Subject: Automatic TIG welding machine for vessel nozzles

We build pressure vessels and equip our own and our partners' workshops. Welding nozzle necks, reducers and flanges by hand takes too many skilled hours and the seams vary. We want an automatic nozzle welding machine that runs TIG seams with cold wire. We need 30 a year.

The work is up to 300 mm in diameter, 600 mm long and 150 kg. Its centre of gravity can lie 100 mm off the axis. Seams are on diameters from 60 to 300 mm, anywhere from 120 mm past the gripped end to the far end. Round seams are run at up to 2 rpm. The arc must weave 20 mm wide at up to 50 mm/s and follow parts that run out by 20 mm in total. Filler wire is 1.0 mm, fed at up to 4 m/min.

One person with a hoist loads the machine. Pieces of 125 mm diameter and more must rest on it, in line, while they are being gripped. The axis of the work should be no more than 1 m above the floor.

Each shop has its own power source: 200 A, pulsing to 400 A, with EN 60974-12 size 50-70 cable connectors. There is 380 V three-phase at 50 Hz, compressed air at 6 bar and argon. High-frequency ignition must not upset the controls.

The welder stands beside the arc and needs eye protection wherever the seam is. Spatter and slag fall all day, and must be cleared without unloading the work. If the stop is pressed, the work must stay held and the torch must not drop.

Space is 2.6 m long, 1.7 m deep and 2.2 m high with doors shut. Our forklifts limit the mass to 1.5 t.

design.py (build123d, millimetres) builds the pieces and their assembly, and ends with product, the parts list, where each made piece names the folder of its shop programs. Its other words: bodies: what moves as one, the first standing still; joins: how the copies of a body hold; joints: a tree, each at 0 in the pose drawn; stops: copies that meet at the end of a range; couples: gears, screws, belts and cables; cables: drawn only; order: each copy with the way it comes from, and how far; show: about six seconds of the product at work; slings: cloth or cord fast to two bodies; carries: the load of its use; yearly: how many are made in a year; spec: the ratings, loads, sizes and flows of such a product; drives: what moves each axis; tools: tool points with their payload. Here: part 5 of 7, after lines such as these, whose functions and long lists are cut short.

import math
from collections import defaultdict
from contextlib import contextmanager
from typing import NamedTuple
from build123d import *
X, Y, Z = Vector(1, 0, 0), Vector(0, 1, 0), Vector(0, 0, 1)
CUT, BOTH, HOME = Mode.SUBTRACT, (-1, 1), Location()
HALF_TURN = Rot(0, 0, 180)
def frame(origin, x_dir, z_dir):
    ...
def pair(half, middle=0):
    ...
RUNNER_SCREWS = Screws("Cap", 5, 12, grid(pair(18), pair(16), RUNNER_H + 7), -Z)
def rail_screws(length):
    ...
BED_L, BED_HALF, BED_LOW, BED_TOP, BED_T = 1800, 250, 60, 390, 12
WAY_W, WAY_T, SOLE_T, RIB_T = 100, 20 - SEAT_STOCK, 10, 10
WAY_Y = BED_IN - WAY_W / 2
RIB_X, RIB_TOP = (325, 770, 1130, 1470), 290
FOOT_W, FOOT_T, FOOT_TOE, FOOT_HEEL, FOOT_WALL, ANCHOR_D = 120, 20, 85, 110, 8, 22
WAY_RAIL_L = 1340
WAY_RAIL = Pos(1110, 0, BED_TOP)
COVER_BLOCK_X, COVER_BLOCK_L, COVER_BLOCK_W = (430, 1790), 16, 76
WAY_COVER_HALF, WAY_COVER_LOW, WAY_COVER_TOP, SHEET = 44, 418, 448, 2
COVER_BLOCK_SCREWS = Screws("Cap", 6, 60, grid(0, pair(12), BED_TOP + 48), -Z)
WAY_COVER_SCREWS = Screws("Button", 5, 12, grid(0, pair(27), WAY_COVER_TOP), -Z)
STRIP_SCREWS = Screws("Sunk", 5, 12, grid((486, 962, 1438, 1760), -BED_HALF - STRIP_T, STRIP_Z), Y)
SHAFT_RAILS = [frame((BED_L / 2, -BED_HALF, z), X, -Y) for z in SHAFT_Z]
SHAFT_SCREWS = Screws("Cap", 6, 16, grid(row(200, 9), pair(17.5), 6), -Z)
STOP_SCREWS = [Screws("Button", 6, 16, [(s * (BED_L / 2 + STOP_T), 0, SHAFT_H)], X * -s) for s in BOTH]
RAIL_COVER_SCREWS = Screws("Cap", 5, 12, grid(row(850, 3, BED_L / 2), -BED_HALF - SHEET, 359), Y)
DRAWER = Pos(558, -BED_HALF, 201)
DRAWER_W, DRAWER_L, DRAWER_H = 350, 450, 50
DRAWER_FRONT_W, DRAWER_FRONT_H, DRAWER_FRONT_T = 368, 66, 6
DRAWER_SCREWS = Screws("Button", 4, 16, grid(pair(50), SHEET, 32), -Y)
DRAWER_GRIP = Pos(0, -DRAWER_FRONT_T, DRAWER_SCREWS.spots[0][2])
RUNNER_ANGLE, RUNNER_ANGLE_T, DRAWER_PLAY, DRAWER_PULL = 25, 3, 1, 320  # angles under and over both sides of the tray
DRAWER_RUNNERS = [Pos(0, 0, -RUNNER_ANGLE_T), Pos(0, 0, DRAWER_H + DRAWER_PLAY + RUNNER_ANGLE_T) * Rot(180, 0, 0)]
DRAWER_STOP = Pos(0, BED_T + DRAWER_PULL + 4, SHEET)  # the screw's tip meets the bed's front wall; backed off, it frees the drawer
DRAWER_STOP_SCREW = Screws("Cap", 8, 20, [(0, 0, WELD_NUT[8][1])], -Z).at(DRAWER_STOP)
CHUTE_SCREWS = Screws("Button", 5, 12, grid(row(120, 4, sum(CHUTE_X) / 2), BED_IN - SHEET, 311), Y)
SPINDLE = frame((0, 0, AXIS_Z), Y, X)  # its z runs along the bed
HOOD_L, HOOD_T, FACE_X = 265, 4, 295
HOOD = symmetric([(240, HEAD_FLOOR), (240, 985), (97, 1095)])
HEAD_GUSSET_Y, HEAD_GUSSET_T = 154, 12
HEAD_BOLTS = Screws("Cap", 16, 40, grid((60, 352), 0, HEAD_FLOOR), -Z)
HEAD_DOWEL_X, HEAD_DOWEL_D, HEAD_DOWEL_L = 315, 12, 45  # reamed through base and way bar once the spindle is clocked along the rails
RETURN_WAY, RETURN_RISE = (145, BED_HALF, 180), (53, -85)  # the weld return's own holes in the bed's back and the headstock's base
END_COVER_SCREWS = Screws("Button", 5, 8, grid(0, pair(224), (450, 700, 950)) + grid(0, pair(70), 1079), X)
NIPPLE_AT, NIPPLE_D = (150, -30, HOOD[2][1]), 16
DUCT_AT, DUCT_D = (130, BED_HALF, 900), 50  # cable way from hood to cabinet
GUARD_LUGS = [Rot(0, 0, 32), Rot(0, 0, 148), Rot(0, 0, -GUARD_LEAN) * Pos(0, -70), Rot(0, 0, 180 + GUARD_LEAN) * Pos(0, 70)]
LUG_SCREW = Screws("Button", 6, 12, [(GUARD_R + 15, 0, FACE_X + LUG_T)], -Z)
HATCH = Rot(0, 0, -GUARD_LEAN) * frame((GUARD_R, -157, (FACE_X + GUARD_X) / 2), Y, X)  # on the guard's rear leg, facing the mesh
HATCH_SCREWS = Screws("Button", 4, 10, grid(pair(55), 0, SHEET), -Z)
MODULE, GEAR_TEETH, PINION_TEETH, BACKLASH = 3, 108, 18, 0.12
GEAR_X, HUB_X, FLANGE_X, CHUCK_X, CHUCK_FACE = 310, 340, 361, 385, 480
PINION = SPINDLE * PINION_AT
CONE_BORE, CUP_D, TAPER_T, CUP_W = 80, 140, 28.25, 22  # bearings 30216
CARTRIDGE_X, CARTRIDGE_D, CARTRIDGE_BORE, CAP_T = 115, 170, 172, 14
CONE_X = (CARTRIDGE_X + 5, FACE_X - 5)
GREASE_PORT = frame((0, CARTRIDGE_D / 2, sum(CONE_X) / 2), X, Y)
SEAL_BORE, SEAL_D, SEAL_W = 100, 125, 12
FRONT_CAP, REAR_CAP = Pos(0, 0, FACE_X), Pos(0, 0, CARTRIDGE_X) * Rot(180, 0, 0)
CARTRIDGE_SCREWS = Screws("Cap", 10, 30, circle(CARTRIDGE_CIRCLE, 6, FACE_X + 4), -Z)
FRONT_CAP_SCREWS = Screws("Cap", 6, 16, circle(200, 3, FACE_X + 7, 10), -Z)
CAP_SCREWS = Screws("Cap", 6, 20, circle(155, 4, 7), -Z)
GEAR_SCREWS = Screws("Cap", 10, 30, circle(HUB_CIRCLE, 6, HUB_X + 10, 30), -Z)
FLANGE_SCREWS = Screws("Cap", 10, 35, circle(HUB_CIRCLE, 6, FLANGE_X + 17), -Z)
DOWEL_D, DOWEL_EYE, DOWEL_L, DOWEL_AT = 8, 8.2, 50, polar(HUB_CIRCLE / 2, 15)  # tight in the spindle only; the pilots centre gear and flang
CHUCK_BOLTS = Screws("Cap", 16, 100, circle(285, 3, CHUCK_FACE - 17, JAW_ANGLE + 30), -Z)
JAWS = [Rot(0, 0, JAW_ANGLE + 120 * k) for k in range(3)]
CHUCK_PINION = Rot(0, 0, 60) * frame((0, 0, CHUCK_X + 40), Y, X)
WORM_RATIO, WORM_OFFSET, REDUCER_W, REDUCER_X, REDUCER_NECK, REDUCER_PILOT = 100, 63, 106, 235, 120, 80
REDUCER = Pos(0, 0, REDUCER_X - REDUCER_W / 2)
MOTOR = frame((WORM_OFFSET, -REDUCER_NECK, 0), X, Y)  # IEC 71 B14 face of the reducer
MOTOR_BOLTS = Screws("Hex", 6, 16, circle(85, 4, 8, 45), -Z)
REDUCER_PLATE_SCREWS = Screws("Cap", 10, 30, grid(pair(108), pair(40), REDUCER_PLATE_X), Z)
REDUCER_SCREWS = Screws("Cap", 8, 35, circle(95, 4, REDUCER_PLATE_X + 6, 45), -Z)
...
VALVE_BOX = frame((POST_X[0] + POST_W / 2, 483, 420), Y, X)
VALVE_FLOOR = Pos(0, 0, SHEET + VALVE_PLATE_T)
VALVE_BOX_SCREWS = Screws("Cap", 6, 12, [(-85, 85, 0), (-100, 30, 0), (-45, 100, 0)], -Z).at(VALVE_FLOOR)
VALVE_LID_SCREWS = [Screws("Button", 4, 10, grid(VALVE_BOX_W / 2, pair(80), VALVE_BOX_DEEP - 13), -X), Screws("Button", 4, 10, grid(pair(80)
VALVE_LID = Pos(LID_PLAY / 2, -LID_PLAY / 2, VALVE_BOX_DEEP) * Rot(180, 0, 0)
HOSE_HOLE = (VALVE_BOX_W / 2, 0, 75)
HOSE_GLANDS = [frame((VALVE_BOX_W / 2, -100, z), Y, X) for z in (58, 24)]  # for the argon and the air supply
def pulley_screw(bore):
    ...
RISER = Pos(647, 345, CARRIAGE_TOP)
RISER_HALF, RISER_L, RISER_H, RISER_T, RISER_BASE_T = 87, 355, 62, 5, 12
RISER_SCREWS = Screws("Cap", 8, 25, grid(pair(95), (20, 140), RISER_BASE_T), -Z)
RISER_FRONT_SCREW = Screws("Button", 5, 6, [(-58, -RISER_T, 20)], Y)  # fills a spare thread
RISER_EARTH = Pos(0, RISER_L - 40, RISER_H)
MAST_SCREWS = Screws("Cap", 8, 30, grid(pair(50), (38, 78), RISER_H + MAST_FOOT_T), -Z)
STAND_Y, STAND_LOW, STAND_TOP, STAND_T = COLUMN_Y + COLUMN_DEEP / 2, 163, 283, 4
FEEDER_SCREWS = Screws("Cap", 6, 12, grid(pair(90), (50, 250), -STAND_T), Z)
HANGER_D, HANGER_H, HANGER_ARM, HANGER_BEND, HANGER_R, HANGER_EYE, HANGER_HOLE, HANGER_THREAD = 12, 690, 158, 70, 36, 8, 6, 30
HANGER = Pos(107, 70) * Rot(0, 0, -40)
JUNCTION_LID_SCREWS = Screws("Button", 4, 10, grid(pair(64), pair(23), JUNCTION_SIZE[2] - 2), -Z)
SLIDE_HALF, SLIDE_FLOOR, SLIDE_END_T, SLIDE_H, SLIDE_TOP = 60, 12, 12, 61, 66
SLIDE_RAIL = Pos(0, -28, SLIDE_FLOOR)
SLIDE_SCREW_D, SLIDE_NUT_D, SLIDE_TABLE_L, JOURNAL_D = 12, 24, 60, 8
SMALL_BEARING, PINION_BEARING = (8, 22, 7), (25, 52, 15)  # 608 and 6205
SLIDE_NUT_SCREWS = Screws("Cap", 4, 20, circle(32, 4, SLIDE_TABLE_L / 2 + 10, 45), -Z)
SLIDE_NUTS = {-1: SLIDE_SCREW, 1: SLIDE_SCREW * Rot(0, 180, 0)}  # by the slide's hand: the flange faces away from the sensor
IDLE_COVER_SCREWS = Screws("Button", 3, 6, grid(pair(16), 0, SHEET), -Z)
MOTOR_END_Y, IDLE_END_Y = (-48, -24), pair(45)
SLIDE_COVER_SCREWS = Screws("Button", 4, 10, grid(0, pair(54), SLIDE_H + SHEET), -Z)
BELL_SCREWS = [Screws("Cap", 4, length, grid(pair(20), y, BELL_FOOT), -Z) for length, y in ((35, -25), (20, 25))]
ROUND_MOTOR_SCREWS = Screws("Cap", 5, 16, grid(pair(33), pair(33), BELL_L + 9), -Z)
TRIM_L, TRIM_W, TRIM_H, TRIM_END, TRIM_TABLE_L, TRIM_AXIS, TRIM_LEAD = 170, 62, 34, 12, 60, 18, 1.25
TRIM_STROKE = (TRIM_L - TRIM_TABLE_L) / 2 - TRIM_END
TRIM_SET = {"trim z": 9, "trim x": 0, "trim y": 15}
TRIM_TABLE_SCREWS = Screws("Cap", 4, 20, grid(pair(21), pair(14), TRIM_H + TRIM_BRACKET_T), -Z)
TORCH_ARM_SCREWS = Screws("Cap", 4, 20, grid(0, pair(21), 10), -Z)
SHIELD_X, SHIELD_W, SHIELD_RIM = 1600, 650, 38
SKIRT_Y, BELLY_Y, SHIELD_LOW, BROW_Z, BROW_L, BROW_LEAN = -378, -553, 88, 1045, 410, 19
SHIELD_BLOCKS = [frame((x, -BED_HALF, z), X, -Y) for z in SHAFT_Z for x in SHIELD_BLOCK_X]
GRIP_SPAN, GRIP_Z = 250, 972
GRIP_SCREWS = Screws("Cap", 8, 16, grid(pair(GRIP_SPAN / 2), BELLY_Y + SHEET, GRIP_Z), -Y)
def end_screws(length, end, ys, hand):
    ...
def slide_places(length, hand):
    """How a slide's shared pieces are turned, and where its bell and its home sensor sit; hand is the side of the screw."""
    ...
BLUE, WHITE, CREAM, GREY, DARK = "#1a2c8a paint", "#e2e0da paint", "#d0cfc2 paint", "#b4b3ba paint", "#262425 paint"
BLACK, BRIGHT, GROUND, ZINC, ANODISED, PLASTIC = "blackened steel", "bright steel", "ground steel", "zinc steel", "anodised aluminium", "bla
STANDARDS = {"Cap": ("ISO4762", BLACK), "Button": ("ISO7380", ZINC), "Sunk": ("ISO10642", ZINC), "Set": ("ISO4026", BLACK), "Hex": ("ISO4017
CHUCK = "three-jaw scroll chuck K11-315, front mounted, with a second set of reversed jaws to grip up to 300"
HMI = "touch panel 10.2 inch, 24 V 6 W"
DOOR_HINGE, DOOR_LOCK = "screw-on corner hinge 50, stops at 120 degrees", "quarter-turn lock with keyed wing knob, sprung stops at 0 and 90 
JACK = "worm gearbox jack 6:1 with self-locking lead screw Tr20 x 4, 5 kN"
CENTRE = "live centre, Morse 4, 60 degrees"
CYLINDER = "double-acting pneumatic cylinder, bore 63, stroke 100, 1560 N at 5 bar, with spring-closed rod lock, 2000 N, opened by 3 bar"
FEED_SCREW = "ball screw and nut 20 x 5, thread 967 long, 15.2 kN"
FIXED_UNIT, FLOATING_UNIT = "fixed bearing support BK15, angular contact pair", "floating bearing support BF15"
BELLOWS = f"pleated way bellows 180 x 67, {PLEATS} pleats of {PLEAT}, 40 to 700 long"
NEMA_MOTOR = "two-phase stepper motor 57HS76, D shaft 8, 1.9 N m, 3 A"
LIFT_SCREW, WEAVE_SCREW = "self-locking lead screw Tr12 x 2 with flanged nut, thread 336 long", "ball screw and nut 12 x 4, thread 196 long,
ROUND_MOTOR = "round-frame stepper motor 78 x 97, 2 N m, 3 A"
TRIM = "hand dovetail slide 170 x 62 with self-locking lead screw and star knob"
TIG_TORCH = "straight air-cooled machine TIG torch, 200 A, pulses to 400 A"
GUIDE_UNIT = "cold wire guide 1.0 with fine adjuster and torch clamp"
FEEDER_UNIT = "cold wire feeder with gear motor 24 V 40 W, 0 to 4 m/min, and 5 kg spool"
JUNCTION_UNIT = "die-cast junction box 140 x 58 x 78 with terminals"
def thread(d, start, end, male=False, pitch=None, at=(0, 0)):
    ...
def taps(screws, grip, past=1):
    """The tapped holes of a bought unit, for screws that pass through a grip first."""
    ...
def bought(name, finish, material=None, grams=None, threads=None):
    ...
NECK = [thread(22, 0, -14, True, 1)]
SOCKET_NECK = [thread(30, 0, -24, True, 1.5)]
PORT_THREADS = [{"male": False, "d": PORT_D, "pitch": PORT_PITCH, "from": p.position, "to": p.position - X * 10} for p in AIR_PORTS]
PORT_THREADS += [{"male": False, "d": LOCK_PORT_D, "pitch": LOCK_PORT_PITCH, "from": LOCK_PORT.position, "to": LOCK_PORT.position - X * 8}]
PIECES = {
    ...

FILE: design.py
    "Chuck pinion": bought(CHUCK, BLACK, "steel", 250),
    "Chuck jaw": bought(CHUCK, GROUND, "steel", 2000),
    "Chuck key": bought("long chuck key, 14 square, 170 from bar to tip", BLACK, "steel", 860),
    "Nozzle": bought("customer's work: flanged nozzle DN100 to DN50", "#cdbba6 steel", "steel", 13500),
    "Grease nipple": bought("bulkhead grease nipple M16 x 1.5 for tube 4, with dust cap", "#a8442e plastic", "brass", 25, [thread(NIPPLE_D, 0, -12, True, 1.5)]),
    "Grease union": bought("straight union M6 for tube 4", "brass", "brass", 6, [thread(6, 0, -7, True)]),
    "Nipple nut": bought("lock nut M16 x 1.5", ZINC, "steel", 8, [thread(NIPPLE_D, 0, 5, pitch=1.5)]),
    "Touch panel": bought(HMI, "#6f6d70 plastic", "ABS", 1000),
    "Panel clamp": bought("hook-in mounting clip of the touch panel, M4", ZINC, "steel", 8, taps(TOUCH_CLAMP_SCREW, 4, -8)),
    "Touch screen": bought(HMI, "#030303 plastic", "glass", 140),
    "Screen gasket": bought(HMI, "black rubber", "foam", 0.5),
    "Green button": bought("push button 22 mm, flush, green", "#12b886 plastic", "PA66", 15, NECK),
    "Yellow button": bought("push button 22 mm, flush, yellow", "#f2cf12 plastic", "PA66", 15, NECK),
    "Red lamp": bought("pilot lamp 22 mm, red, 24 V", "#cc1236 plastic", "PC", 15, NECK),
    "Start button": bought("mushroom push button 40 mm, green", "#4fae8c plastic", "PA66", 25, NECK),
    "Stop button": bought("mushroom stop button 40 mm, latching, yellow", "#ffc913 plastic", "PA66", 25, NECK),
    "Selector": bought("selector switch 22 mm, 3 positions", PLASTIC, "PA66", 20, NECK),
    "Blanking plug": bought("blanking plug 22 mm", "#2e2c2d plastic", "PA66", 6, NECK),
    "Isolator": bought("main isolator 3 x 400 V 20 A, 22 mm", "red plastic", "PA66", 90, NECK),
    "Mains gland": bought("cable gland M22, 7 to 13 mm", PLASTIC, "PA66", 14, NECK),
    "Hose gland": bought("cable gland M22 with reducing seal, 4 to 8 mm", PLASTIC, "PA66", 14, NECK),
    "Return socket": bought("keyed insulated weld cable socket 50-70, 400 A", PLASTIC, "brass in PA66", 170, SOCKET_NECK),
    "Torch socket": bought("keyed insulated weld cable socket 50-70, 400 A, for the torch", "red plastic", "brass in PA66", 170, SOCKET_NECK),
    "Socket nut": bought("flanged lock nut M30 x 1.5 of a weld cable socket", "brass", "brass", 60, [thread(30, 0, -16, pitch=1.5)]),
    "Sensor grommet": bought("open grommet for an 8 hole in 6 mm wall", "black rubber", "rubber EPDM", 0.5),
    "Grommet": bought("open grommet for a 50 hole in 2 mm sheet", "black rubber", "rubber EPDM", 8),
    "Hood grommet": bought("open grommet for a 50 hole in 4 mm wall", "black rubber", "rubber EPDM", 9),
    "Partition grommet": bought("open grommet for a 10 hole in 2 mm sheet", "black rubber", "rubber EPDM", 0.7),
    "Beam grommet": bought("open grommet for a 20 hole in 6 mm wall", "black rubber", "rubber EPDM", 2),
    "Junction grommet": bought("open grommet for a 25 hole in 3 mm wall", "black rubber", "rubber EPDM", 2.5),
    "Remote socket": bought("circular socket, 7 poles, for the power source", ZINC, "zinc", 35, NECK),
    "Contact block": bought("main isolator 3 x 400 V 20 A, contact block on its M22 collar", "grey plastic", "PA66", 22, [thread(22, 0, -12, pitch=1)]),
    "Ring nut": bought("ring nut M22 x 1", "grey plastic", "PA66", 3, [thread(22, 0, -7, pitch=1)]),
    "Shell leaf": bought(DOOR_HINGE, "black paint", "zinc", 85),
    "Door leaf": bought(DOOR_HINGE, "black paint", "zinc", 85),
    "Lock housing": bought(DOOR_LOCK, "black paint", "zinc", 30, NECK),
    "Lock knob": bought(DOOR_LOCK, "black paint", "zinc", 90, taps(LOCK_SCREW, 0.5)),
    "Lock cam": bought("cam 40 for a quarter-turn lock, 8 square", ZINC, "steel", 18),
    "Breaker": bought("circuit breaker 3 poles, 400 V, C6", "white plastic", "PA66", 330),
    "Contactor": bought("contactor 4 poles, 9 A, coil 24 V", "grey plastic", "PA66", 380),
    "Safety relay": bought("two-channel safety relay 24 V", "yellow plastic", "PA66", 200),
    "PLC": bought("PLC 24 V, 24 inputs, 16 outputs, 3 pulse axes, 2 analogue in and out", "grey plastic", "ABS", 600),
    "Inverter": bought("closed-loop vector inverter 380 V 0.4 kW 1.5 A with encoder card, speed range 1:1000", PLASTIC, "ABS", 1100),
    "Stepper driver": bought("stepper driver 24 to 50 V, 4.2 A", PLASTIC, "aluminium", 280),
    "Power supply": bought("power supply 380 V to 24 V, 10 A, on fixing ears", "aluminium", "aluminium", 650),
    "Terminal row": bought("terminal row, 18 ways, 4 of them with 4 A fuses, and earth bar, 500 V 20 A", "grey plastic", "PA66", 220),
    "Gas valve": bought("argon solenoid valve 2/2, 24 V 5 W", "brass", "brass", 200),
    "Air valve": bought("air valve 5/3, spring-centred, centre closed, direct-acting coils 24 V 5 W, with flow controls", "aluminium", "aluminium", 380),
    "Air regulator": bought("lockable shut-off and exhaust valve with air filter and regulator G1/4, 5 bar, and pressure switch that opens below 4 bar", "aluminium", "aluminium", 560),
    "Pressure valve": bought("two-pressure relieving regulator G1/4 with through inlet: 0.6 bar at rest, line pressure with its coil 24 V 3 W on", "aluminium", "aluminium", 300),
    "Lock valve": bought("air valve 3/2, spring-closed, vents its outlet at rest, direct-acting coil 24 V 5 W", "aluminium", "aluminium", 180),
    "Sense filter": bought("potted HF filter for TIG arc sensing, 15 kV, with a 0.5 A fuse and a choke in each leg, and a gas arrester", PLASTIC, "epoxy", 400),
    "Jack housing": bought(JACK, "#4d6b4a paint", "cast iron", 2300),
    "Jack wheel": bought(JACK, "bronze", "bronze", 250),
    "Jack worm": bought(JACK, BRIGHT, "steel", 140),
    "Jack screw": bought(JACK, BRIGHT, "steel", 600, [thread(8, TABLE_Z, TABLE_Z - 25)]),
    "Shaft cap": bought("push-on shaft cap 10 x 36", "white plastic", "PVC", 8),
    "Handwheel": bought("dished handwheel 112, bore 10", "chrome", "cast iron", 520, [*taps(WHEEL_SCREW, 0, -1), thread(6, CRANK_AT[2], CRANK_AT[2] - 10, at=CRANK_AT[:2])]),
    "Crank handle": bought("machine handle 14 x 62, M6", "chrome", "steel", 55, [thread(6, 0, -8, True)]),
    "Ball unit": bought("ball transfer unit 30, press-in, 45 body", "chrome", "steel", 360),
    "Quill nut": bought("precision lock nut M50 x 1.5", BLACK, "steel", 520, [thread(NOSE_D, QUILL_NOSE + 2, QUILL_SHOULDER - ARM_T, pitch=1.5)]),
    "Live centre": bought(CENTRE, GROUND, "steel", 2200),
    "Centre point": bought(CENTRE, GROUND, "steel", 750),
    "Air cylinder": bought(CYLINDER, "anodised aluminium", "aluminium", 2900, taps(CYLINDER_SCREWS.at(Pos(0, 0, -CYLINDER_X)), 6, 2) + PORT_THREADS),
    "Air fitting": bought("straight push-in fitting G3/8 for tube 6, with its seal", "nickel", "brass", 28, [thread(PORT_D, 0, -8, True, PORT_PITCH)]),
    "Lock fitting": bought("straight push-in fitting G1/8 for tube 6, with its seal", "nickel", "brass", 14, [thread(LOCK_PORT_D, 0, -6, True, LOCK_PORT_PITCH)]),
    "Piston rod": bought(CYLINDER, "chrome", "chromed steel C45", 890, [thread(ROD_D, -ROD_OUT, -69, True, 1.5)]),
    "Floating joint": bought("floating joint M16 x 1.5 for a cylinder of 63, 1 mm and 5 degrees each way", ZINC, "steel", 400,
                             [thread(ROD_D, FLOATER_X[0], FLOATER_X[0] - FLOATER_STUD, True, 1.5), thread(ROD_D, FLOATER_X[1], FLOATER_X[1] - 26, pitch=1.5)]),
    "Rod nut": bought("piston rod lock nut M16 x 1.5", ZINC, "steel", 18, [thread(ROD_D, 0, ROD_NUT_T, pitch=1.5)]),
    "Ball oiler": bought("drive-in ball oiler DIN 3410 F 6", "brass", "brass", 1),
    "Feed screw": bought(FEED_SCREW, BRIGHT, "bearing steel", 2100, [thread(15, FEED_X[0] - 38, FEED_X[0] - 27, True, 1)]),
    "Feed nut": bought(FEED_SCREW, "grey steel", "bearing steel", 338),
    "Fixed support": bought(FIXED_UNIT, BLACK, "steel", 540),
    "Fixed support rings": bought(FIXED_UNIT, GROUND, "bearing steel", 60),
    "Floating support": bought(FLOATING_UNIT, BLACK, "steel", 380),
    "Floating support ring": bought(FLOATING_UNIT, GROUND, "bearing steel", 20),
    "Feed lock nut": bought("self-locking bearing nut M15 x 1", BLACK, "steel", 18, [thread(15, FEED_X[0] - 36, FEED_X[0] - 28, pitch=1)]),
    "Screw pulley": bought("timing pulley HTD 5M, 20 teeth, bore 12", "aluminium", "aluminium", 30, taps(pulley_screw(12), 0, -0.5)),
    "Motor pulley": bought("timing pulley HTD 5M, 20 teeth, bore 8", "aluminium", "aluminium", 33, taps(pulley_screw(8), 0, -0.5)),
    "Feed belt": bought("timing belt HTD 300-5M-9", "black rubber", "rubber", 12),
    "Feed motor": bought(NEMA_MOTOR, "black paint", "laminated steel", 1000),
    "Feed motor shaft": bought(NEMA_MOTOR, GROUND, "stainless steel 303", 32),
    "Limit sensor": bought("flat inductive sensor 24 V, PNP, senses aluminium 5 before its end", "#d9a514 plastic", "PBT", 12),
    "End buffer": bought("buffer block 30 x 14 on a steel foot", "black rubber", "polyurethane on steel", 14),
    "Left bellows": bought(BELLOWS + ", left", "black fabric", "fabric", 200),
    "Right bellows": bought(BELLOWS + ", right", "black fabric", "fabric", 200),
    "Energy chain": bought("energy chain 77 x 25, R100, 15 links of 46 with separators, and its fixed end", PLASTIC, "PA66", 50),  # the mass of the end that is drawn
    "Chain moving end": bought("moving end bracket with tie teeth for energy chain 77 x 25", PLASTIC, "PA66", 50),
    "Lift screw": bought(LIFT_SCREW, BRIGHT, "steel", 300, [thread(JOURNAL_D, 13, 20.5, True)]),
    "Lift nut": bought(LIFT_SCREW, "bronze", "bronze", 150),
    "Weave screw": bought(WEAVE_SCREW, BRIGHT, "bearing steel", 180, [thread(JOURNAL_D, 13, 20.5, True)]),
    "Weave nut": bought(WEAVE_SCREW, "grey steel", "bearing steel", 137),
    "Coupling": bought("flexible clamp coupling 20 x 24, bores 6.35 and 8", "aluminium", "aluminium", 16),
    "Slide motor": bought(ROUND_MOTOR, "#2c2c2e paint", "laminated steel", 1500),
    "Slide motor flange": bought(ROUND_MOTOR, "aluminium", "aluminium", 200),
    "Slide motor cap": bought(ROUND_MOTOR, "aluminium", "aluminium", 90),
    "Slide motor rotor": bought(ROUND_MOTOR, GROUND, "steel", 450),
    "Trim body": bought(TRIM, "anodised aluminium", "aluminium", 480),
    "Trim table": bought(TRIM, "anodised aluminium", "aluminium", 150, taps(TRIM_TABLE_SCREWS, 10) + taps(TORCH_ARM_SCREWS.at(Pos(0, 0, TRIM_H)), 10)),
    "Trim knob": bought(TRIM, PLASTIC, "steel and PA6", 90),
    "Torch": bought(TIG_TORCH, "#242224 plastic", "copper in silicone", 380),
    "Gas cup": bought(TIG_TORCH, "#e9a3b4 plastic", "ceramic", 10),
    "Electrode": bought(TIG_TORCH, "grey steel", "tungsten", 6),
    "Wire guide": bought(GUIDE_UNIT, "aluminium", "aluminium", 190),
    "Wire nozzle": bought(GUIDE_UNIT, "brass", "brass", 25),
    "Feeder case": bought(FEEDER_UNIT, "#3a3a3e plastic", "ABS and steel", 7000, taps(FEEDER_SCREWS, STAND_T)),
    "Feeder door": bought(FEEDER_UNIT, "#3f78b5 paint", "steel", 600),
    "Feeder panel": bought(FEEDER_UNIT, "white plastic", "PC", 150),
    "Feeder display": bought(FEEDER_UNIT, "#d6475c plastic", "PC", 3),
    "Feeder knob": bought(FEEDER_UNIT, PLASTIC, "ABS", 10),
    "Wire spool": bought(FEEDER_UNIT, "copper", "steel wire on ABS", 5000),
    "Feed roll": bought(FEEDER_UNIT, GROUND, "steel", 90),
    "Junction box": bought(JUNCTION_UNIT, WHITE, "aluminium", 380, taps(JUNCTION_LID_SCREWS, 2)),
    "Junction lid": bought("lid of the die-cast junction box", WHITE, "aluminium", 80),
    "Hanger spring": bought("close-wound extension spring 2.5 x 23 with hook and eye", "grey steel", "spring steel", 75),
    "Drawer handle": bought("bow handle 100, M4", "chrome", "steel", 60, taps(DRAWER_SCREWS.at(DRAWER_GRIP.inverse()), SHEET + DRAWER_FRONT_T)),
    "Shield handle": bought("bow handle 250, M8", PLASTIC, "PA6-GF30", 220, taps(GRIP_SCREWS.at(Pos(0, -BELLY_Y, -GRIP_Z)), SHEET)),
    "Filter glass": bought("welding filter glass shade 14, 304 x 184 x 3", "#030303 plastic", "glass", 420),
    "Glazing tape": bought("foam glazing gasket 304 x 184 x 1", "black rubber", "foam", 1),
}
PIECES["Nozzle"]["prop"] = True
PIECES["Cable hanger"]["threads"] = [thread(HANGER_D, 0, HANGER_THREAD, True)]
PIECES["Riser base"]["threads"] = [thread(HANGER_D, 0, RISER_BASE_T, at=tuple(HANGER.position)[:2])]

# ---------------------------------------------------------------- assembly, in its order
class Fitter:
    """Keeps each copy's place and body, the joins and the order, as the machine is put together."""

    def __init__(self):
        self.places, self.bodies, self.joins, self.order = defaultdict(list), defaultdict(list), [], []
        self.joints, self.couples, self.stops = [], [], []
        self.on("bed")

    def on(self, body, datum=HOME):
        self.body, self.datum = body, datum

    def way(self, way):
        return [round(v, 6) for v in (self.datum * Pos(way)).position - self.datum.position]

    def copy(self, piece, place=HOME, body=None):
        self.places[piece].append(self.datum * place)
        name = f"{piece}-{len(self.places[piece])}"
        self.bodies[body or self.body].append(name)
        return name

    def step(self, names, way, travel, then=()):
        """then: further straight moves, from the end of the first outward."""
        route = {"path": [self.way(move) for move in (way * travel, *then)]} if then else {"from": self.way(way), "travel": travel}
        self.order.append({"put": names, **(route if self.order else {})})
        return names

    def put(self, piece, places=HOME, way=Z, travel=40, then=(), **joins):
        """Copies of one piece; weld=, press= and the like name what each is joined to."""
        names = self.step([self.copy(piece, p) for p in (places if isinstance(places, list) else [places])], way, travel, then)
        for how, others in joins.items():
            self.joins += [[name, other, how] for name in names for other in others]
        return names

    def unit(self, parts, way=Z, travel=40):
        """A bought unit: (piece, place, body) for each of its parts."""
        return self.step([self.copy(*part) for part in parts], way, travel)

    def screw(self, *sets, then=(), washer=None):
        names = []
        for s in sets:
            if washer:
                self.put(washer, [Plane(Vector(p), z_dir=s.way).location for p in s.spots], -s.way, 10)
            piece, (standard, finish) = f"{s.kind} screw M{s.d}x{s.length}", STANDARDS[s.kind]
            PIECES[piece] = bought(f"{standard} M{s.d}x{s.length}", BLACK if s.kind == "Button" and s.d > 5 else finish)
            names += self.put(piece, [Plane(Vector(p), z_dir=-s.way).location for p in s.spots], -s.way, s.length + 1, then)
        return names

    @contextmanager
    def aside(self, name, way=Z, travel=100, then=()):
        """A group that is built on the bench, and then comes in as one."""
        outer, self.order, before = self.order, [], (self.body, self.datum)
        yield
        steps, self.order = self.order, outer
        self.on(*before)
        self.order.append({"group": name, "steps": steps})
        self.step(["@" + name], way, travel, then)

    def joint(self, name, kind, on, place, axis=Z, span=None, **words):
        at = self.datum * place
        way = [round(v, 6) for v in (at * Pos(axis)).position - at.position]
        self.joints.append({"name": name, "type": kind, "on": on, "moves": name, "at": at.position, "axis": way, **({"range": span} if span else {}), **words})

    def couple(self, follows, drive, ratio, between, **words):
        self.couples.append({"follows": follows, "drive": drive, "ratio": ratio, "between": between, **words})

    def bearing(self, piece, place, turning, shaft, housing, way, travel=40):
        inner, outer = self.unit([(piece + " inner", place, turning), (piece + " outer", place)], way, travel)
        self.joins += [[inner, shaft, "press"], [outer, housing, "press"]]


fit = Fitter()
RIDERS = [(f"{side} support", x) for side, (x, _) in SUPPORTS.items()] + [("tailstock", TAILSTOCK.position.X + x) for x in TAIL_CARRIER_X]


def fit_bed():
    """Frames are MAG welded, and painted before anything is screwed on."""
    ways = [Pos(0, y) for y in pair(WAY_Y)]
    back = fit.put("Bed back")
    soles = fit.put("Bed sole", ways[1] * Pos(0, 0, BED_LOW), -Y, weld=back)
    ribs = fit.put("Bed rib", [Pos(x, 0) for x in RIB_X], -Y, weld=back)
    ribs = ribs + fit.put("Bed end", [Pos(x, 0) for x in (RIB_T / 2, BED_L - RIB_T / 2)], -Y, weld=back)
    soles = fit.put("Bed sole", ways[0] * Pos(0, 0, BED_LOW), -Y, 120, weld=ribs) + soles
    sides = fit.put("Bed front", way=-Y, weld=ribs) + back
    fit.put("Index rack", travel=120, weld=[ribs[k] for k in (2, 3, 5)])
    for level in DRAWER_RUNNERS:
        fit.put("Drawer runner", [DRAWER * Pos(0, BED_HALF) * turn * Pos(-DRAWER_W / 2 - RUNNER_ANGLE_T - 0.5, 0) * level for turn in (HOME, HALF_TURN)], Z, 200, weld=sides)
    for way, side, sole, turn, s in zip(ways, sides, soles, (HOME, HALF_TURN), BOTH):
        fit.put("Way bar", way, weld=[side])
        for x, kind in ((FOOT_W / 2, "Foot"), (BED_L / 2, "Middle foot"), (BED_L - FOOT_W / 2, "Foot")):
            foot = Pos(x, s * BED_HALF) * turn
            cheeks = fit.put(kind + " cheek", [foot * Pos(u, 0) for u in pair((FOOT_W - FOOT_WALL) / 2)], -Z, weld=[sole])
            fit.put("Foot web", foot, -Z, 50, weld=cheeks)
            fit.put(kind + " plate", foot, -Z, weld=cheeks)


def fit_ways():
    fit.put("Slag chute", way=-Y, travel=150, then=[Z * 200])
    fit.screw(CHUTE_SCREWS, then=[Y * -150, Z * 200])
    for carrier in CARRIERS:
        way = Pos(carrier.position)
        fit.on("bed")
        fit.put("Way rail", way * WAY_RAIL)
        fit.screw(rail_screws(WAY_RAIL_L).at(way * WAY_RAIL))
        for body, x in RIDERS:
            fit.on(body, Pos(x, 0))
            fit.put("Way runner", way * Pos(0, 0, BED_TOP), X, BED_L + 40 - x)
            fit.put("Carrier", carrier)
            fit.screw(RUNNER_SCREWS.at(way * Pos(0, 0, BED_TOP)))
        fit.on("bed", way)
        fit.put("Cover block", [Pos(x, 0) for x in COVER_BLOCK_X])
        fit.screw(*[COVER_BLOCK_SCREWS.at(Pos(x, 0)) for x in COVER_BLOCK_X])
        fit.put("Way cover", travel=60)
        fit.screw(*[WAY_COVER_SCREWS.at(Pos(x, 0)) for x in COVER_BLOCK_X])
    fit.on("bed")
    fit.put("Clamp strip", way=-Y)
    fit.screw(STRIP_SCREWS)
    for k, rail in enumerate(SHAFT_RAILS):
        fit.on("bed")
        fit.unit([("Shield rail", rail), *[("Shield runner", Pos(SHIELD_X, 0) * p, "shield") for p in SHIELD_BLOCKS[2 * k:2 * k + 2]]], -Y)
        fit.on("bed", rail)
        fit.screw(SHAFT_SCREWS)
        for screw in STOP_SCREWS:
            fit.put("Stop disc", Plane(screw.spots[0], z_dir=screw.way).location, -screw.way)
            fit.screw(screw)
    fit.on("bed")
    fit.put("Rail cover", way=-Y, travel=80)
    fit.screw(RAIL_COVER_SCREWS)
    fit.on("drawer", DRAWER)
    with fit.aside("slag drawer", -Y, DRAWER_L + 80):
        fit.put("Weld nut M8", DRAWER_STOP, travel=60, weld=fit.put("Drawer tray", Pos(0, DRAWER_L / 2)))
        fit.put("Drawer front", way=-Y)
        fit.put("Drawer handle", DRAWER_GRIP, -Y)
        fit.screw(DRAWER_SCREWS)
    fit.stops.append({"joint": "drawer", "at": DRAWER_PULL, "between": [*fit.screw(DRAWER_STOP_SCREW), "Bed front-1"]})
    fit.joint("drawer", "slide", "bed", HOME, -Y, [0, DRAWER_PULL])


def fit_spindle_drive():
    """Goes in from behind after the spindle, and comes out the same way."""
    fit.on("bed", PINION)
    with fit.aside("spindle drive", -Z, 360):
        adapter, = fit.put("Reducer adapter")
        fit.put("Reducer plate", travel=50)
        fit.bearing("Pinion bearing", Pos(0, 0, FACE_X - PINION_BEARING[2]), "pinion", "Pinion shaft-1", adapter, Z)
        fit.on("pinion", PINION)
        fit.put("Pinion shaft", travel=180)
        fit.put("Pinion spacer", way=-Z, travel=170)
        fit.put("Pinion key", KEY, X, 20, press=["Pinion shaft-1"])  # tight in its keyway (P9), both at their nominal size
        fit.unit([("Reducer case", REDUCER, "bed"), ("Reducer wheel", REDUCER), ("Reducer worm", REDUCER * MOTOR, "spindle rotor")], -Z, 120)
        fit.put("Pinion washer", way=-Z)
        fit.screw(PINION_SCREW, washer="Spring washer")
        fit.on("bed", PINION)
        fit.screw(REDUCER_SCREWS)
    fit.screw(REDUCER_PLATE_SCREWS)
    fit.joint("pinion", "hinge", "bed", REDUCER)
    fit.on("bed", PINION * REDUCER * MOTOR)
    fit.unit([("Spindle motor",), ("Spindle motor shaft", HOME, "spindle rotor")], -Z, 220)
    for bolt in MOTOR_BOLTS.singly():
        fit.screw(bolt, then=[X * bolt.spots[0].X / 2, Y * 300])
    fit.joint("spindle rotor", "hinge", "bed", HOME)
    fit.couple("pinion", "spindle", -GEAR_TEETH / PINION_TEETH, ["Pinion shaft-1", "Spindle gear-1"])
    fit.couple("spindle rotor", "pinion", WORM_RATIO, ["Reducer worm-1", "Reducer wheel-1"], unit=True)


def fit_cartridge():
    """On the bench, with the spindle standing on its nose."""
    front, rear = Pos(0, 0, CONE_X[1] - TAPER_T), Pos(0, 0, CONE_X[0] + TAPER_T) * Rot(180, 0, 0)

    def cap(piece, place, travel):
        fit.on("bed", SPINDLE)
        with fit.aside(piece.lower(), -Z, travel):
            fit.on("bed", SPINDLE * place)
            fit.put("Spindle seal", Pos(0, 0, CAP_T - SEAL_W), press=fit.put(piece))  # its rubber case is drawn squeezed

    fit.on("spindle", SPINDLE)
    spindle = fit.put("Spindle")
    fit.put("Spindle gear", way=-Z, travel=340)
    fit.put("Drive dowel", Pos(*DOWEL_AT, (HUB_X + FLANGE_X - DOWEL_L) / 2), travel=60, press=spindle)  # m6 in H7, both at their nominal size
    fit.screw(GEAR_SCREWS)
    cap("Front cap", FRONT_CAP, 310)
    fit.on("spindle", SPINDLE)
    fit.put("Bearing cone", front, -Z, 290, press=spindle)
    fit.on("bed", SPINDLE)
    with fit.aside("cartridge with cups", -Z, 290):  # the bearings come apart: each cup is pressed in with the cartridge's other end on the anvil
        cartridge = fit.put("Bearing cartridge")
        for place, way in ((front, Z), (rear, -Z)):
            fit.put("Bearing cup", place, way, press=cartridge)
    fit.screw(FRONT_CAP_SCREWS)
    fit.on("spindle", SPINDLE)
    fit.put("Bearing cone", rear, -Z, 160)
    fit.put("Seal sleeve", way=-Z, travel=130)
    cap("Bearing cap", REAR_CAP, 130)
    fit.screw(CAP_SCREWS.at(REAR_CAP))
    fit.on("spindle", SPINDLE)
    fit.put("Spindle nut", way=-Z, travel=110)
    fit.put("Slip ring", way=-Z, travel=80, press=spindle)  # warmed to 150 C
    with fit.aside("encoder ring", -Z):
        fit.put("Encoder ring")
        fit.screw(ENCODER_SCREW)


def fit_spindle():
    fit.on("bed", SPINDLE)
    with fit.aside("spindle cartridge", Z, 400):
        fit_cartridge()
    fit.screw(CARTRIDGE_SCREWS)
    fit.put("Grease union", GREASE_PORT, Y, 30, then=[Z * -260])
    fit_spindle_drive()
    fit.on("bed", SPINDLE)
    fit.put("Brush plate", way=-Z, travel=110)
    fit.screw(BRUSH_PLATE_SCREWS.at(REAR_CAP))
    for place, parts in (*[(p, [("Brush holder",), ("Return brush",)]) for p in HOLDERS], (READER, [("Encoder head",)])):
        fit.on("bed", SPINDLE * place)
        fit.unit(parts, -Z, 110)
        fit.screw(HOLDER_SCREWS)


def fit_headstock():
    fit.on("bed")
    with fit.aside("headstock", Z, 200):
        base = fit.put("Headstock base")
        fit.put("Earth nut", HEAD_EARTH, weld=base)
        face = fit.put("Face plate", SPINDLE, weld=base)
        fit.put("Headstock gusset", [Pos(0, y) for y in pair(HEAD_GUSSET_Y)], X, 120, weld=base + face)
        hood = fit.put("Hood", way=-X, travel=280, weld=base + face)
        fit.put("Stalk pad", STALK, -X, 140, weld=hood)
        fit.put("End frame", way=-X, weld=hood)
        fit_earth(HEAD_EARTH)
        fit.put("Hood grommet", frame((DUCT_AT[0], HOOD[0][0], DUCT_AT[2]), Z, Y), Y)
        fit.put("Grease nipple", Pos(NIPPLE_AT))
        fit.put("Nipple nut", Pos(NIPPLE_AT) * Pos(0, 0, -HOOD_T - 5), -Z, 20)
        fit_spindle()
    for bolt, then in zip(HEAD_BOLTS.singly(), ([X * -120], [])):
        fit.screw(*[bolt.at(Pos(0, y)) for y in pair(WAY_Y)], then=then)
    fit.put("Headstock dowel", [Pos(HEAD_DOWEL_X, y, BED_TOP - WAY_T) for y in pair(WAY_Y)], travel=50, press=base)  # m6 in H7, both at their nominal size
    fit.put("End cover", way=-X)
    fit.screw(END_COVER_SCREWS)
    fit.on("bed", SPINDLE)
    with fit.aside("gear guard", Z, 110):
        band = fit.put("Guard band")
        fit_rim_nuts([HATCH_SCREWS.at(HATCH)], 2 * SHEET, band)
        fit.put("Guard face", weld=band)
        fit.put("Guard lug", GUARD_LUGS, -Z, weld=band)
    fit.screw(*[LUG_SCREW.at(p) for p in GUARD_LUGS])
    fit.on("bed", SPINDLE * HATCH)
    with fit.aside("guard hatch"):
        fit.put("Guard hatch")
        fit.put("Grease nipple", Pos(0, 0, SHEET))
        fit.put("Nipple nut", Pos(0, 0, -5), -Z)
    fit.screw(HATCH_SCREWS)
    fit.on("spindle", SPINDLE)
    fit.put("Chuck flange")
    fit.screw(FLANGE_SCREWS)
    fit.unit([("Chuck body",), ("Chuck scroll",), *[("Chuck pinion", p * CHUCK_PINION) for p in JAWS], *[("Chuck jaw", p) for p in JAWS]])
    fit.screw(CHUCK_BOLTS)
    fit.joint("spindle", "hinge", "bed", Pos(0, 0, FACE_X))


def fit_devices(names, floor=HOME):
    for name in names:
        places = [floor * Pos(p) for p in DEVICES[name][3]]
        fit.put(name, places, travel=150)
        fit.screw(*[device_screws(name).at(p) for p in places])


def fit_earth(place):
    """The lug on a welded nut, whose face is masked for painting."""
    for piece in ("Toothed washer", "Earth lug"):
        fit.put(piece, place * EARTH_SEAT, Plane(place).z_dir)
    fit.screw(EARTH_STUD.at(place * EARTH_SEAT))


def fit_rim_nuts(sets, depth, cover):
    """Nuts inside a cover's rim, at a depth along their screws."""
    for s in sets:
        fit.put("Weld nut M4", [Plane(Vector(p) + s.way * depth, z_dir=s.way).location for p in s.spots], s.way, weld=cover)


def fit_controls():
    fit.on("bed", STALK)
    with fit.aside("stalk"):
        fit.put("Stalk head", weld=fit.put("Stalk", weld=fit.put("Stalk foot")))
    fit.screw(STALK_SCREWS)
    fit.on("bed", BOX)
    with fit.aside("control box", Y):
        box = fit.put("Control box")
        for piece, place in (("Box floor plate", BOX.inverse() * STALK), ("Terminal pad", BOX_ROW), ("Earth nut", BOX_EARTH)):
            fit.put(piece, place, travel=BOX_DEEP + 10, weld=box)
        fit.put("Control bezel", weld=box)
        fit_earth(BOX_EARTH)
    fit.screw(BOX_SCREWS.at(BOX.inverse() * STALK), then=[Y * 50, Z * 150])
    fit.put("Terminal row", BOX_ROW, travel=150)
    fit.screw(device_screws("Terminal row").at(BOX_ROW))
    with fit.aside("control panel"):
        fit.put("Control panel")
        touch = fit.unit([("Touch panel",), ("Screen gasket",), ("Touch screen",)], travel=50)
        for place in TOUCH_CLAMPS:
            fit.put("Panel clamp", place, Plane(place).y_dir, 10, clamp=touch[:1])
            fit.screw(TOUCH_CLAMP_SCREW.at(place))
        heads = [(name, Pos(x, y)) for names, y in zip(BUTTON_ROWS, BUTTON_Y) for name, x in zip(names, BUTTON_X)]
        for kind in dict(heads):
            fit.put(kind, [p * Pos(0, 0, SHEET) for name, p in heads if name == kind], travel=60)
        fit.put("Ring nut", [p for _, p in heads], -Z, 60)
    fit.screw(PANEL_SCREWS)
    fit.on("bed")
    with fit.aside("cabinet", Y):
        shell = fit.put("Cabinet shell")
        fit.put("Switchgear rail", [SWITCHGEAR * Pos(x, 0) for x in pair(GEAR_RAIL_X)], -X, 350, weld=shell)
        for piece, place in (("Earth nut", SHELL_EARTH), ("Terminal pad", FILTER), ("Cabinet partition", HOME)):
            fit.put(piece, place, -X, 350, weld=shell)
        fit.put("Hinge pad", [p * SHELL_LEAF for p in HINGES], -X, 60, weld=shell)
        fit.put("Cabinet leg", LEGS, -Z, weld=fit.put("Cabinet lid", Pos(0, 0, CABINET_Z[0]), -Z, weld=shell))
        fit.put("Cabinet lid", Pos(0, 0, CABINET_Z[1] - SHEET), weld=shell)
        fit_earth(SHELL_EARTH)
        for k, leg in enumerate(LEGS):
            with fit.aside(f"cabinet foot {k + 1}", -Z):
                fit.put("Levelling foot", leg)
                fit.put("Nut M12", leg * Pos(0, 0, CABINET_Z[0] - LEG_L) * Rot(180, 0, 0))
        for spot, way in ((DUCT_AT, -Y), (RETURN_WAY, -Y), (OUTLET, X), (TORCH_WAY, X)):
            fit.put("Grommet", frame(spot, Z, way), way)
        fit.put("Partition grommet", Pos(SENSE_WAY))
    fit.screw(CABINET_SCREWS)
    fit.on("bed", FILTER)
    fit_devices(["Sense filter"])
    fit.on("bed", SWITCHGEAR)
    with fit.aside("switchgear", Z, 350):
        fit.put("Earth nut", PLATE_EARTH, weld=fit.put("Switchgear plate"))
        fit_earth(PLATE_EARTH)
        fit_devices(ON_PLATE)
        fit.put("Board pillar", [BOARD * Pos(x, y) for x, y, _ in BOARD_SCREWS.spots])
        fit.put("Arc voltage board", BOARD * Pos(0, 0, BOARD_LIFT))
        fit.screw(BOARD_SCREWS.at(BOARD * Pos(0, 0, BOARD_LIFT)))
    fit.screw(GEAR_PLATE_SCREWS)
    for name, place in INLETS.items():
        fit.on("bed", place)
        fit.put(name, travel=50)
        fit.put("Contact block" if name == "Isolator" else "Socket nut" if name in WELD_SOCKETS else "Ring nut", Pos(0, 0, -SHEET), -Z, 50)


def fit_door():
    fit.on("cabinet door")
    with fit.aside("cabinet door", -X, 60):
        door = fit.put("Cabinet door", DOOR)
        fit.put("Hinge pad", [p * DOOR_LEAF for p in HINGES], X, weld=door)
        fit.put("Earth nut", DOOR_EARTH, X, 60, weld=door)
        fit_earth(DOOR_EARTH)
        fit.on("cabinet door", LOCK)
        lock = fit.unit([("Lock housing",), ("Lock knob", HOME, "door lock")], Z, 50)
        fit.put("Ring nut", Pos(0, 0, -SHEET), -Z)
        fit.on("door lock", LOCK)
        fit.put("Lock cam", way=-Z)
        fit.screw(LOCK_SCREW)
        fit.joint("door lock", "hinge", "cabinet door", HOME, Z, [0, 90], holds_by=lock)
        fit.on("bed")
        fit.put("Door bar", way=-Y)  # the lock holds it until it is screwed on
    fit.on("bed")
    fit.screw(DOOR_BAR_SCREWS)
    for place in HINGES:
        fit.on("bed", place)
        leaves = fit.unit([("Shell leaf",), ("Door leaf", HOME, "cabinet door")], Y)
        fit.screw(SHELL_LEAF_SCREWS)
        fit.on("cabinet door", place)
        fit.screw(DOOR_LEAF_SCREWS)
    fit.joint("cabinet door", "hinge", "bed", HOME, -Z, [0, DOOR_SWING], holds_by="hand", after={"door lock": 90})
    fit.stops.append({"joint": "cabinet door", "at": DOOR_SWING, "between": leaves})


def fit_clamp(place):
    """The plate and screw that lock a carrier to the clamp strip."""
    fit.put("Clamp plate", place, -Y)
    fit.screw(CLAMP_PLATE_SCREWS.at(place))
    return [*fit.screw(CLAMP_SCREW.at(place)), "Clamp strip-1"]


def fit_support(side, span, after):
    x, height = SUPPORTS[side]
    saddle, lift, wheel, worm = (f"{side} {part}" for part in ("support", "jack", "jack wheel", "handwheel"))
    fit.on(saddle, Pos(x, 0))
    with fit.aside(saddle, Z, 60):
        fit.put("Saddle bridge", weld=fit.put("Saddle upright", [HOME, HALF_TURN], weld=fit.put("Saddle")))
    fit.screw(SADDLE_SCREWS)
    for screw in SADDLE_INNER_SCREWS.singly():
        fit.screw(screw, then=[X * screw.spots[0].X])
    fit.joint(saddle, "slide", "bed", Pos(0, 0, SADDLE_Z), X, span, holds_by=fit_clamp(CARRIERS[0]), after=after)
    fit.put("Ball bush", BUSHES)
    fit.screw(*[BUSH_SCREWS.at(p) for p in BUSHES])
    housing, nut, shaft, screw = fit.unit([("Jack housing",), ("Jack wheel", HOME, wheel), ("Jack worm", JACK_WORM, worm), ("Jack screw", Pos(0, 0, height), lift)], Z, 115)
    fit.screw(JACK_SCREWS)
    fit.joint(lift, "slide", saddle, Pos(0, 0, TABLE_Z), Z, [-JACK_DROP - height, JACK_RISE - height], holds_by=[screw, housing])
    fit.joint(wheel, "hinge", saddle, Pos(0, 0, JACK_WORM.position.Z))
    fit.joint(worm, "hinge", saddle, JACK_WORM, holds_by=[shaft, housing])
    fit.couple(wheel, lift, -360 / JACK_LEAD, [nut, screw], unit=True)
    fit.couple(worm, wheel, JACK_RATIO, [shaft, nut], unit=True)
    fit.on(worm, Pos(x, 0) * JACK_WORM)
    fit.put("Shaft cap", way=-Z, press=[shaft])
    fit.put("Handwheel", travel=25)
    fit.screw(WHEEL_SCREW)
    if side == "left":
        fit.put("Crank handle", Pos(CRANK_AT), travel=15)
    fit.on(lift, Pos(x, 0, height))
    posts = [Pos(0, y) for y in pair(GUIDE_Y)]
    fit.put("Guide post", posts, travel=240)
    fit.put("Post socket", posts)
    table = fit.put("Support table", travel=20)
    fit.screw(TABLE_SCREWS)
    for turn, end in ((HOME, "rear"), (HALF_TURN, "front")):
        head = f"{side} {end} head"
        fit.on(head, Pos(x, 0, height) * turn)
        with fit.aside(head, Y):
            fit.put("Ball unit", BALL_SEAT, Plane(BALL_SEAT).z_dir, press=fit.put("Vee head"))
            foot = fit.put("Vee foot", way=-Z)
            fit.screw(VEE_SCREWS)
            fit.put("Head key", TENON, -Z, press=foot)  # tight in its keyway (P9), both at their nominal size
        fit.on(lift, fit.datum)
        fit.screw(VEE_FOOT_SCREWS, washer="Washer M10")
        fit.joint(head, "slide", lift, TENON, X, [VEE_SCREW_Y - y for y in VEE_SLOT[::-1]], holds_by=foot + table)


def fit_tailstock(span, after):
    fit.on("tailstock", TAILSTOCK)
    with fit.aside("tailstock stand", X, 60):
        base = fit.put("Tailstock base")
        walls = fit.put("Tailstock wall", [Pos(x, 0) * SPINDLE for x in (0, TAIL_L - TAIL_WALL_T)], weld=base)
        fit.put("Tailstock gusset", [Pos(0, y) for y in pair(162)], -X, 80, weld=base + walls[:1])
        for turn, way in ((HOME, Y), (HALF_TURN, -Y)):
            fit.put("Tailstock side", Pos(TAIL_L / 2, 0) * turn, way, 160, weld=walls)
        fit.put("Tailstock deck", weld=walls)
        fit.put("Stay guide", SPINDLE, -X)
        fit.screw(STAY_GUIDE_SCREWS.at(SPINDLE))
    fit.screw(TAIL_SCREWS)
    fit.joint("tailstock", "slide", "bed", Pos(0, 0, SADDLE_Z), X, span, holds_by=fit_clamp(Pos(TAIL_CARRIER_X[1], 0) * CARRIERS[0]), after=after)
    fit.unit([("Index pin", INDEX_PIN, "index pin")], Z, 80)
    fit.joint("index pin", "slide", "tailstock", INDEX_PIN * Pos(0, 0, SADDLE_TOP), Z, [0, 80], loose=True)
    fit.put("Quill case shim")
    with fit.aside("quill case"):
        floor = fit.put("Quill case floor")
        ends = fit.put("Quill case front", SPINDLE, weld=floor) + fit.put("Quill case back", Pos(TAIL_L - CASE_END_T, 0) * SPINDLE, weld=floor)
        fit.put("Quill case hood", travel=150, weld=floor)
        fit.put("Quill bush", SPINDLE, -X, press=ends[:1])
        fit.put("Quill bush", SPINDLE * Pos(0, 0, TAIL_L) * Rot(180, 0, 0), X, press=ends[1:])
        for x, end in zip((0, TAIL_L - CASE_END_T), ends):
            fit.put("Ball oiler", Pos(x, 0) * SPINDLE * OILER, Y, press=[end])
    fit.screw(CASE_BOLTS, washer="Washer M12")
    fit.put("Case dowel", [Pos(p) for p in CASE_DOWELS], press=floor)  # m6 in H7, both at their nominal size
    fit.on("tailstock", TAILSTOCK * SPINDLE)
    fit.put("Cylinder tube")
    with fit.aside("cylinder and quill", Z, 470):
        fit.unit([("Air cylinder", Pos(0, 0, CYLINDER_X)), ("Piston rod", Pos(0, 0, CYLINDER_X), "quill")])
        fit.put("Cylinder disc", way=-Z, travel=80)
        fit.screw(CYLINDER_SCREWS)
        fit.on("quill", fit.datum)
        for piece, z in (("Rod nut", FLOATER_X[1]), ("Floating joint", 0), ("Rod nut", QUILL_END), ("Quill", 0)):
            fit.put(piece, Pos(0, 0, z), -Z)
    fit.screw(TIE_SCREWS)
    fit.put("Air fitting", [Pos(0, 0, CYLINDER_X) * p for p in AIR_PORTS], X)
    fit.put("Lock fitting", Pos(0, 0, CYLINDER_X) * LOCK_PORT, X)
    fit.on("quill", TAILSTOCK * SPINDLE)
    with fit.aside("quill arm", -Z, STAY_L + 50, then=[Y * 300]):
        fit.put("Quill arm")
        fit.put("Stay rod", Pos(0, -STAY_DROP))
        fit.screw(STAY_SCREW)
    fit.put("Quill nut", way=-Z)
    centre, _ = fit.unit([("Live centre",), ("Centre point", HOME, "centre")], -Z, MORSE_L + 10)
    fit.joins.append([centre, "Quill-1", "press"])  # a self-holding taper, which a forked wedge lets go
    fit.joint("quill", "slide", "tailstock", HOME, -Z, [0, QUILL_STROKE])
    fit.joint("centre", "hinge", "quill", Pos(0, 0, QUILL_NOSE - 50))


def fit_chain_end(piece, place, floor):
    fit.put(piece, place, travel=80)
    fit.screw(CHAIN_SCREWS.at(place))
    fit.put("Nut M5", [place * Pos(x, y, -floor) * Rot(180, 0, 0) for x, y, _ in CHAIN_SCREWS.spots], -Z, 15)

def fit_beam():
    for k, x in enumerate(POST_X):
        fit.on("bed", BEAM * Pos(x, 0))
        with fit.aside(f"post {k + 1}", Y):
            strut = fit.put("Post strut", STRUT, Y, weld=fit.put("Post foot"))
            fit.put("Post cap", weld=fit.put("Post", Pos(0, 0, KNEE_Z), weld=strut))
        fit.screw(POST_FOOT_SCREWS, washer="Washer M12")
    fit.on("bed", VALVE_BOX)
    with fit.aside("valve box", Z, 40):
        fit.put("Valve plate", travel=VALVE_BOX_DEEP + 10, weld=fit.put("Valve box"))
    fit.screw(VALVE_BOX_SCREWS, then=[Z * 200, X * 300])
    fit.put("Grommet", frame(HOSE_HOLE, Z, X), X)
    fit.put("Hose gland", HOSE_GLANDS, X)
    fit.put("Ring nut", [p * Pos(0, 0, -SHEET) for p in HOSE_GLANDS], -X, 30, then=[Z * 140])
    fit_devices(VALVES, VALVE_FLOOR)
    with fit.aside("valve box lid", Z, 40):
        fit_rim_nuts(VALVE_LID_SCREWS, 2 * SHEET, fit.put("Valve box lid", VALVE_LID))
    fit.screw(*VALVE_LID_SCREWS)
    fit.on("bed", BEAM)
    with fit.aside("beam"):
        beam = fit.put("Beam")
        fit.put("Beam pad", [Pos(x, 0) for x in POST_X], -Z, weld=beam)
        fit.put("Rail bar", [Pos(0, y) for y in pair(BAR_Y)], weld=beam)
        for pad, end, s in zip(SEAT_PADS, BEAM_ENDS, BOTH):
            fit.put("Seat pad", pad, X * s, 100, weld=beam)
            fit.put("Beam end lug", [end * Pos(0, y, z) for _, y, z in END_LUG_SCREWS.spots], X * s, weld=beam)
    fit.screw(*[PAD_SCREWS.at(Pos(x, 0)) for x in POST_X], washer="Washer M10")
    for piece, places in (("End buffer", BUFFERS), ("Limit sensor", LIMITS)):
        fit.put(piece, places)
        fit.screw(*[SENSOR_SCREWS.at(p) for p in places])
    for k, y in enumerate(pair(BAR_Y)):
        fit.put("Beam rail", Pos(0, y) * BEAM_RAIL)
        fit.screw(rail_screws(BEAM_RAIL_L).at(Pos(0, y) * BEAM_RAIL))
        fit.unit([("Beam runner", Pos(CARRIAGE_X, 0) * p, "carriage") for p in CARRIAGE_RUNNERS[2 * k:2 * k + 2]], X, BEAM_RAIL_L)
    fit.put("Beam grommet", frame(BEAM_GLAND, X, Y), Y)
    fit.put("Sensor grommet", [Pos(p) for p in LIMIT_LEADS])
    fit.put("Cable tray", way=Y)
    fit.screw(TRAY_SCREWS)
    fit_chain_end("Energy chain", CHAIN_FIXED, SHEET)


def fit_carriage():
    pulley, middle = Pos(0, 0, PULLEY_X), Pos(0, 0, CARRIAGE_X)
    fit.on("feed screw", BEAM * FEED)
    with fit.aside("feed screw", Y):
        screw, nut = fit.unit([("Feed screw",), ("Feed nut", middle, "carriage")])
        fit.on("carriage", BEAM * FEED * middle)
        fit.put("Nut block", way=-Z, travel=300)
        fit.screw(FEED_NUT_SCREWS)
        fit.on("feed screw", BEAM * FEED)
        fit.unit([("Fixed support", HOME, "bed"), ("Fixed support rings",)], -Z, 70)
        fit.joins.append([fit.unit([("Floating support", HOME, "bed"), ("Floating support ring",)], Z, 70)[1], screw, "press"])
        fit.put("Feed lock nut", way=-Z)
        fit.put("Screw pulley", pulley, -Z)
        fit.screw(pulley_screw(12).at(pulley))
    fit.on("bed", BEAM * FEED)
    fit.screw(FIXED_SCREWS, FLOATING_SCREWS)
    fit.joint("feed screw", "hinge", "bed", Pos(0, 0, FEED_X[0]))
    fit.joint("feed rotor", "hinge", "bed", Pos(0, -BELT_SPAN, FEED_X[0]))
    with fit.aside("feed motor", -Z, 140):
        fit.on("bed", BEAM * FEED_MOTOR)
        fit.put("Feed motor bracket")
        fit.unit([("Feed motor",), ("Feed motor shaft", HOME, "feed rotor")], -Z, 80)
        fit.screw(NEMA_SCREWS)
        fit.on("feed rotor", BEAM * FEED * pulley * Pos(0, -BELT_SPAN))
        fit.put("Motor pulley", way=-Z)
        fit.screw(pulley_screw(8))
    fit.on("bed", BEAM)
    fit.screw(FEED_BRACKET_SCREWS.at(FEED_MOTOR), washer="Heavy washer")
    fit.order.append({"put": [fit.copy("Feed belt", FEED * pulley)], "in_place": "wound"})  # slipped over both pulleys before the motor is drawn down and tightened
    fit.couple("feed screw", "carriage", -360 / FEED_LEAD, [screw, nut], unit=True)
    fit.couple("feed rotor", "feed screw", 1, ["Motor pulley-1", "Screw pulley-1"], belt="Feed belt-1")
    fit.on("carriage", CARRIAGE)
    with fit.aside("carriage"):
        plate = fit.put("Carriage plate")
        for turn, s in ((HOME, 1), (HALF_TURN, -1)):
            fit.put("Carriage apron", turn, Y * s, weld=plate)
            fit.put("Carriage end", turn * Pos(CARRIAGE_REACH, 0), X * s, weld=plate)
        fit.put("Cable arm", way=Y, weld=["Carriage apron-1"])
        for turn, length, piece in zip((HALF_TURN, HOME), BELLOWS_L, ("Left bellows", "Right bellows")):
            fit.on("carriage", CARRIAGE * turn * Pos(CARRIAGE_REACH, 0))
            pleats = fit.put(piece, way=X, glue=fit.put("Bellows frame", way=X))
            fit.screw(BELLOWS_SCREWS, then=[Z * -60])
            fit.on("bed", fit.datum)
            fit.put("Bellows frame", Pos(length, 0) * HALF_TURN, X, glue=pleats)
    fit.screw(NUT_BLOCK_SCREWS, CARRIAGE_TOP_SCREWS, *[RUNNER_SCREWS.at(p) for p in CARRIAGE_RUNNERS])
    fit.joint("carriage", "slide", "bed", Pos(0, 0, CARRIAGE_Z), X, CARRIAGE_RANGE)
    fit_chain_end("Chain moving end", CHAIN_MOVING, CABLE_ARM_T)
    for end in BEAM_ENDS:
        fit.on("bed", BEAM * end)
        fit.put("Beam end", way=-X)
        fit.screw(BEAM_END_SCREWS, END_LUG_SCREWS, BELLOWS_SCREWS)
    fit.on("carriage", RISER)
    with fit.aside("riser"):
        riser = fit.put("Riser")
        fit.put("Mast pad", way=-Z, travel=60, weld=riser)
        fit.put("Earth nut", RISER_EARTH, weld=riser)
        fit.put("Riser base", way=-Z, weld=riser)
        fit.put("Riser front", way=-Y, weld=riser)
        fit.put("Feeder column", weld=riser)
        fit.put("Feeder cheek", [Pos(x, 0) for x in pair(RISER_HALF - 2.5 * RISER_T)], weld=riser)
    fit.screw(RISER_SCREWS, RISER_FRONT_SCREW)
    fit_earth(RISER_EARTH)
    with fit.aside("mast", Z, 200):
        foot = fit.put("Mast foot")
        mast = fit.put("Mast", way=-Y, weld=foot)
        fit.put("Mast rib", way=Y, travel=100, weld=foot + mast)
    fit.screw(MAST_SCREWS)


def fit_slide(name, carrier, datum, length, hand, setting, lead, span, fixing):
    """A motor slide: one rail beside one screw, under a cover."""
    title, rotor = name.capitalize(), name + " rotor"
    turn, bell, sensor = slide_places(length, hand)
    table, ends = Pos(setting, 0) * turn, [Pos(x, 0) * turn for x in pair((length + SLIDE_END_T) / 2)]
    fit.on(carrier, datum)
    fit.put(title + " base")
    fit.screw(fixing)
    fit.put(title + " rail", turn * SLIDE_RAIL)
    fit.screw(rail_screws(length - 4).at(turn * SLIDE_RAIL))
    fit.put("Limit sensor", sensor)
    fit.screw(SENSOR_SCREWS.at(sensor))
    fit.on(name, datum)
    fit.put(title + " runner", table * SLIDE_RAIL, X, length)
    with fit.aside(name + " table", Z, 60):
        fit.put("Slide table", table)
        screw, nut = fit.unit([(title + " screw", bell, rotor), (title + " nut", table * SLIDE_NUTS[hand])], -X, length)
        fit.screw(SLIDE_NUT_SCREWS.at(table * SLIDE_NUTS[hand]))
    fit.screw(RUNNER_SCREWS.at(table * SLIDE_RAIL))
    fit.on(carrier, datum)
    idle, = fit.put("Slide idle end", ends[0], -X, 14)
    fit.bearing("Screw bearing", bell * Pos(0, 0, -length - SLIDE_END_T - 9), rotor, screw, idle, -X, 14)
    fit.put("Slide motor end", ends[1], X, 50)
    fit.screw(end_screws(length, -1, IDLE_END_Y, hand), end_screws(length, 1, MOTOR_END_Y, hand))
    fit.put(title + " cover")
    fit.screw(*[SLIDE_COVER_SCREWS.at(p) for p in ends])
    fit.joint(name, "slide", carrier, Pos(setting, 0, SLIDE_TOP), X, span)
    fit.on(carrier, datum * bell * Pos(0, 0, -length - 2 * SLIDE_END_T) * Rot(180, 0, 0))
    fit.put("Idle bearing cover", travel=10)
    fit.screw(IDLE_COVER_SCREWS)
    fit.on(carrier, datum * bell)
    for z in (0, SMALL_BEARING[2]):
        fit.unit([("Screw bearing inner", Pos(0, 0, z), rotor), ("Screw bearing outer", Pos(0, 0, z))])  # the nut clamps the inner rings, the bell the outer
    fit.unit([("Journal nut", Pos(0, 0, 2 * SMALL_BEARING[2]), rotor)])
    fit.put("Motor bell")
    fit.screw(*BELL_SCREWS)
    with fit.aside(name + " motor", Z, 40):
        shaft = fit.unit([("Slide motor",), ("Slide motor flange",), ("Slide motor cap",), ("Slide motor rotor", HOME, rotor)])[-1]
        coupling, = fit.unit([("Coupling", HOME, rotor)], -Z)
    fit.screw(ROUND_MOTOR_SCREWS)
    fit.joins += [[coupling, screw, "clamp"], [coupling, shaft, "clamp"]]
    fit.joint(rotor, "hinge", carrier, HOME)
    fit.couple(rotor, name, -360 / lead, [screw, nut], unit=True)


def fit_trim(name, carrier, datum, fixing):
    setting, axis = TRIM_SET[name], frame((0, 0, TRIM_AXIS), Y, X)
    fit.on(carrier, datum)
    body, table, knob = fit.unit([("Trim body",), ("Trim table", Pos(setting, 0), name), ("Trim knob", axis, name + " knob")])
    fit.screw(fixing)
    fit.joint(name, "slide", carrier, Pos(setting, 0, TRIM_AXIS), X, list(pair(TRIM_STROKE, -setting)), holds_by=[table, body])
    fit.joint(name + " knob", "hinge", carrier, axis)
    fit.couple(name + " knob", name, -360 / TRIM_LEAD, [knob, table], unit=True)
    fit.on(name, datum)
